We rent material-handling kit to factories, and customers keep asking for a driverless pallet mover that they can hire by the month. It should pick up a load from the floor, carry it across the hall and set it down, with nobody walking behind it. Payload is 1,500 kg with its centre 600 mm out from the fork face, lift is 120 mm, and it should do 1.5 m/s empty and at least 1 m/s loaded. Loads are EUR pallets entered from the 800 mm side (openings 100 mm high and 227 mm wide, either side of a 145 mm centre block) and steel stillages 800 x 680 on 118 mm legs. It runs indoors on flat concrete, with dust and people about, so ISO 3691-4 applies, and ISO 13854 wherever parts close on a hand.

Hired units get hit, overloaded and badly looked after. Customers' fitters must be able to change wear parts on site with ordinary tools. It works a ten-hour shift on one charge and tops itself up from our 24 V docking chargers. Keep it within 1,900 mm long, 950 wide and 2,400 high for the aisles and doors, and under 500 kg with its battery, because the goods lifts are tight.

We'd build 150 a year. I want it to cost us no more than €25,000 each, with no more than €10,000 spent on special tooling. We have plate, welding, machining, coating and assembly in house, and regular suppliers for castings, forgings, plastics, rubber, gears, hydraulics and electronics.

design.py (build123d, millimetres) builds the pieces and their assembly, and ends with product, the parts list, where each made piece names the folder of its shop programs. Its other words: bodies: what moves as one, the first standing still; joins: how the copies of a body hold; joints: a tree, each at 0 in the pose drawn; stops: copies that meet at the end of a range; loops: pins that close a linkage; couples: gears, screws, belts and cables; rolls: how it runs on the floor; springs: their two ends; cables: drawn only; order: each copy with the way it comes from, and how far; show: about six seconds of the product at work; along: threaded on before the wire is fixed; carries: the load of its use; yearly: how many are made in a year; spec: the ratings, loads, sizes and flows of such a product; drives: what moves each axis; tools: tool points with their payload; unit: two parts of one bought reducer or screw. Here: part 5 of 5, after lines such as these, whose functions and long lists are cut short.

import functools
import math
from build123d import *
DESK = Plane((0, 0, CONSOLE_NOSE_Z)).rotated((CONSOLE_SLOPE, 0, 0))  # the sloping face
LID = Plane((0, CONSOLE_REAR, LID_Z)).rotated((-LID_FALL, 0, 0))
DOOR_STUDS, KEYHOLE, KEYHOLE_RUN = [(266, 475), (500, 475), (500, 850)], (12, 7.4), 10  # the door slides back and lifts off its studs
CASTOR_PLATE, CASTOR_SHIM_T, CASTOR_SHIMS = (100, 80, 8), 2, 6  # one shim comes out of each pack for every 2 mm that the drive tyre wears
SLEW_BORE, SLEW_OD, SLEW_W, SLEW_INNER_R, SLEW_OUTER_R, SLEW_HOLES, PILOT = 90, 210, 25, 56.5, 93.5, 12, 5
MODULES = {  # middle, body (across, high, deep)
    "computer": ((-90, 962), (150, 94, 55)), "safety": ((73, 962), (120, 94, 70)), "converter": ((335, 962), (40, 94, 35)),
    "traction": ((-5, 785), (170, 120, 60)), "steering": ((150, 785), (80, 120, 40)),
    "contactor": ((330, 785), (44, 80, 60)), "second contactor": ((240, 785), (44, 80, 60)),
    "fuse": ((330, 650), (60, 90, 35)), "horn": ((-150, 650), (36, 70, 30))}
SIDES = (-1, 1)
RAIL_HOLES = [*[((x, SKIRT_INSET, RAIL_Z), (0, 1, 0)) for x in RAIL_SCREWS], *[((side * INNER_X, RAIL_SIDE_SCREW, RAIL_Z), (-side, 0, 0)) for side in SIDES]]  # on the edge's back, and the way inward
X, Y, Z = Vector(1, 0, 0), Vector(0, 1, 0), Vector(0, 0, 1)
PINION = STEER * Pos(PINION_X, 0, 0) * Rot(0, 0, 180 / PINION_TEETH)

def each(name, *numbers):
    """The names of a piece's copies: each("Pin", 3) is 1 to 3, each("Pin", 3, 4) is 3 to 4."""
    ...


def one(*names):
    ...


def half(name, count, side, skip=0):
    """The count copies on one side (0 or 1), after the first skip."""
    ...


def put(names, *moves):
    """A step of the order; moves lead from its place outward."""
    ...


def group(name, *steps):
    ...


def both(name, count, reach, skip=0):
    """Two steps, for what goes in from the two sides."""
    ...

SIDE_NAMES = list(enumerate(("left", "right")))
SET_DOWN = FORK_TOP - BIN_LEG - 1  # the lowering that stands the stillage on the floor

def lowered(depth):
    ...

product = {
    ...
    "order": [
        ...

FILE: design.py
        group("fork unit", put("@fork frame"), put(each("Tip sensor", 2), -25 * Y, -80 * Z), put(["Pallet sensor-1", *each("Small grommet", 2, 3)], -80 * Y), put("Wire screw-1", -60 * Z), put("@linkage", -250 * Z),
              *both("Arm pin", 1, 300), put(each("Arm pin screw", 4), -60 * Z), *both("Lever pin", 1, 240), put("@link 1", -100 * Y), put("@link 2", -100 * Y), put(each("Link spacer", 4), -60 * Y),
              *both("Frame pin", 1, 240), put(["Lever circlip-1", "Circlip-5"], 15 * X, 60 * Z), put(["Lever circlip-2", "Circlip-6"], -15 * X, 60 * Z),
              *both("Grease nipple", 1, 40, 8), *both("Grease nipple", 1, 40, 10), *both("Grease nipple", 2, 40, 12),
              put("@cylinder", -100 * Y), put("Cylinder pin-2", -70 * X, -100 * Y), put("Cylinder pin screw-2", -40 * Z, -100 * Y)),
        group("gearbox", put(one("Gearbox case", "Gearbox input", "Gearbox layshaft", "Gearbox output")), put(one("Wheel centre", "Drive tyre"), -150 * X), put(each("Wheel screw", 5), -100 * X),
              put("Ring gear-1", 120 * Z), put(["Stop pin-3", "Target screw-1"], 30 * Z), put("Gear hub-1", 100 * Z)),
        group("motor", put(one("Traction stator", "Traction rotor")), put(each("Key", 2), 100 * X), put(one("Brake body", "Brake disc"), 100 * Z), put(each("Brake screw", 3), 100 * Z),
              put("Traction encoder-1", 50 * Z), put(each("Encoder screw", 2), 50 * Z)),
        group("drive unit", put("Drive plate-1"), put(each("Stop pin", 2), -30 * Z),
              put(one("Slewing outer ring", "Slewing inner ring"), 100 * Z), put(each("Slewing screw", SLEW_HOLES), 80 * Z), put("@gearbox", -120 * Z), put("Motor adapter-1", 60 * Z), put(each("Gearbox screw", SLEW_HOLES), 130 * Z),
              put("@motor", 80 * Z), put(each("Motor screw", 4), 320 * Z), put(one("Steering motor", "Steering shaft"), 100 * Z), put(each("Steering motor screw", 4), 250 * Z),
              put("Key-3", 150 * Plane(PINION).x_dir), put("Steering pinion-1", -40 * Z, 150 * X), put("Pinion washer-1", -20 * Z, 150 * X), put("Pinion screw-1", -40 * Z, 150 * X),
              put("Pinion guard-1", 150 * X), put(each("Pinion guard screw", 2), -350 * Z), put("Home switch-1", 350 * Z)),
        group("power pack", put("Pump block-1"), put("Oil tank-1", -50 * Z), put(each("Pack screw", 4), -200 * Z), put("Pump motor-1", 50 * Z), put(each("Pack screw", 5, 8), 220 * Z), put("Hose elbow-2", 30 * X)),
        group("cable arm", put("Cable arm-1"), put(each("Cleat nut", 2), 20 * Y)),
        group("panel", put("Electrical panel-1"), put(one("Navigation computer", "Safety controller", "Converter", "Traction drive", "Steering drive", "Main fuse", "Horn") + each("Contactor", 2), -100 * Y),
              put(each("Module screw", 4 * len(MODULES)), -100 * Y), put(each("Standoff", 4), -100 * Y), put("Distribution board-1", -100 * Y), put(each("Board screw", 4), -100 * Y),
              put("@cable arm", -120 * Y), put(each("Cable arm screw", 4), -140 * Y), put("Cable cleat-1", -40 * Y), put(each("Cleat screw", 2), -60 * Y)),
        group("charger", put(one("Charging block") + each("Charging strip", 2)), put(each("Charger nut", 2), 30 * X)),
        group("head", put("Post head-1"), put("Lidar-1", 50 * Z), put(each("Lidar screw", 4), -70 * Z), put(one("Ring projector", "Projector lens"), -80 * Z), put(each("Projector screw", 2), 50 * Z), put("Antenna-1", 50 * Z)),
        group("post", put("Post foot-1"), put("Post-1", 50 * Z), put(["Post camera-1", *each("Post grommet", 3)], -60 * Y), *both("Post light", 1, 60), *both("Light screw", 2, 60), put("@head", 80 * Z), *both("Head screw", 2, 60)),
        group("hand control", put(one("Hand control", "Hand control keys")), put(each("Magnet", 2), -20 * X)),
        *[group(f"bracket {k + 1}", put(f"Console bracket-{k + 1}"), put(half("Bracket nut", 2, k), -20 * DESK.z_dir)) for k, _ in SIDE_NAMES],
        group("skirt", put("Skirt-1"), *both("Skirt nut", 2, -20), put("LED tape-1", -260 * Y), put("Light band-1", -260 * Y), put("Warning plate-1", -30 * Y)),
        group("console", put("Console-1"), put(one("Screen", "Screen glass", "Key switch") + each("Push button", 2), 60 * DESK.z_dir), put(each("Screen nut", 4) + one("Key contacts") + each("Button contacts", 2), -30 * DESK.z_dir, -160 * Z)),
        group("lid", put("Rear lid-1"), *both("Lid nut", 2, -20), put("Lid grommet-1", 20 * LID.z_dir)),
        group("gap cover", put("Gap cover-1"), put("Gap flap-1", 20 * Z)),
        group("cover", put("Front cover-1"), *both("Stop button", 1, 40), *both("Stop contacts", 1, -30),
              put(each("Hatch nut", 2), 20 * Y), put("Hatch-1", -40 * Y), put(each("Door screw", 3, 4), -40 * Y), put("Release plate-1", -30 * Y)),
        # The chassis is welded
        put("Deck-1"), put(each("Cheek", 2), -60 * Z), put("Chassis beam-1", 100 * Y), put("Bumper plate-1", -40 * Z), put("Bumper rail-1", -220 * Y), *both("Castor shelf", 1, 200), put("Bulkhead-1", 50 * Y), put(each("Cylinder foot lug", 2), 50 * Y),
        put(each("Link lug", 4), 50 * Z), put("Battery tray-1", -300 * Y), put("Front wall-1", -300 * Y), put("Top plate-1", 50 * Z), *both("Side wall", 1, 50),
        # Running gear
        put("Bumper strip-1", -220 * Y), *[put(f"Bumper screw-{k + 1}", 20 * Vector(way), 25 * Z, -220 * Y) for k, (_, way) in enumerate(RAIL_HOLES)],
        *both("Long bush", 1, 230), put(["Height sensor-1", "Small grommet-1", *each("Large grommet", 2)], 100 * Y),
        put("Large grommet-3", -300 * Y), put("Large grommet-4", 30 * Z, 80 * X), put(each("Height sensor screw", 2), 100 * Y),
        put("@fork unit", 300 * Y), put(each("Pivot spacer", 4), -170 * Z), put(each("Pivot spacer", 5, 8), -300 * Y), *both("Link pin", 1, 250), *both("Link pin", 1, 250, 2),
        put("Circlip-1", 15 * X, -170 * Z), put("Circlip-2", -15 * X, -170 * Z), put("Circlip-3", 15 * X, -300 * Y), put("Circlip-4", -15 * X, -300 * Y),
        *both("Grease nipple", 1, 200, 4), *both("Grease nipple", 1, 200, 6),
        put("Cylinder pin-1", -450 * X), put("Cylinder pin screw-1", -300 * Z), *both("Access plug", 2, 40), put("Access plug-5", -40 * X),
        put(each("Plate dowel", 2), 60 * Z, -300 * Y), put("@drive unit", 55 * Z, -20 * Y, 15 * Z, -400 * Y), put(each("Plate screw", 4), 60 * Z),
        *[put([f"Castor shim-{n}", f"Castor shim-{n + CASTOR_SHIMS}"], -220 * Z) for n in range(CASTOR_SHIMS, 0, -1)],
        *[put([f"Castor {part}-{k + 1}" for part in ("plate", "fork", "arm", "spring", "wheel")], -220 * Z) for k, _ in SIDE_NAMES], put(each("Castor screw", 8), -220 * Z),
        # Hydraulics and electrics
        put("@power pack", -300 * Y), put(each("Pump screw", 4), -300 * Y), put("@panel", 500 * Z), put(each("Panel screw", 4), -300 * Y),
        put(each("Scanner", 2), 25 * Z, -220 * Y), put(each("Scanner screw", 8), -40 * Z), put("Earthing strap-1", -40 * Z), put("Strap screw-1", -40 * Z),
        put("@post", 250 * Z), put(each("Post screw", 4), 1400 * Z), put("@bracket 1", 300 * Z), put("@bracket 2", 300 * Z), put(each("Bracket screw", 4), 320 * Z),
        put(each("Battery slide", 2), -800 * X), put(each("Slide screw", 6), 20 * Z, -700 * X),
        put("Battery-1", -800 * X), *[put(half("Battery screw", 2, k), 25 * Z, side * 80 * X) for k, side in enumerate(SIDES)], put(each("Battery plug", 2), -30 * Z, 80 * X),
        put(one("Data plug", "Data plug ring"), 80 * X), put("@charger", -60 * X), put(each("Charger screw", 4), -40 * X),
        # Covers
        put("Foot guard-1", -12 * Y, 8 * Z, -100 * Y), put(each("Guard screw", 2), -100 * Y), put("@skirt", -300 * Y), *both("Skirt screw", 2, 40), put(each("Skirt screw", 5, 8), -40 * Y),
        put("@cover", 75 * Z, -520 * Y), *both("Cover screw", 4, 40),
        put("@console", 220 * Z, -400 * Y), put(each("Console screw", 4), 120 * DESK.z_dir), put("@lid", 180 * Z, 300 * Y), *both("Lid screw", 2, 40),
        *both("Door stud", 3, 40), *[put(f"Battery door-{k + 1}", KEYHOLE_RUN * Y, side * 40 * X) for k, side in enumerate(SIDES)], *both("Door screw", 1, 40),
        put("@gap cover", 200 * Z), put(each("Gap cover screw", 4), 200 * Z), put("Data plate-1", 40 * X), put("@hand control", 300 * X), put("Stillage-1", 900 * Z)],
    "show": [
        {"move": {"traction": 270}, "seconds": 1.5},
        *[lowered(SET_DOWN * third / 3) for third in (1, 2, 3, 2, 1, 0)],
        {"move": {"steering": 90}, "seconds": 0.8},
        {"move": {"steering": -45}, "seconds": 1},
        {"move": {"steering": 0}, "seconds": 0.5},
        {"move": {"traction": 540}, "seconds": 1.5}],
}
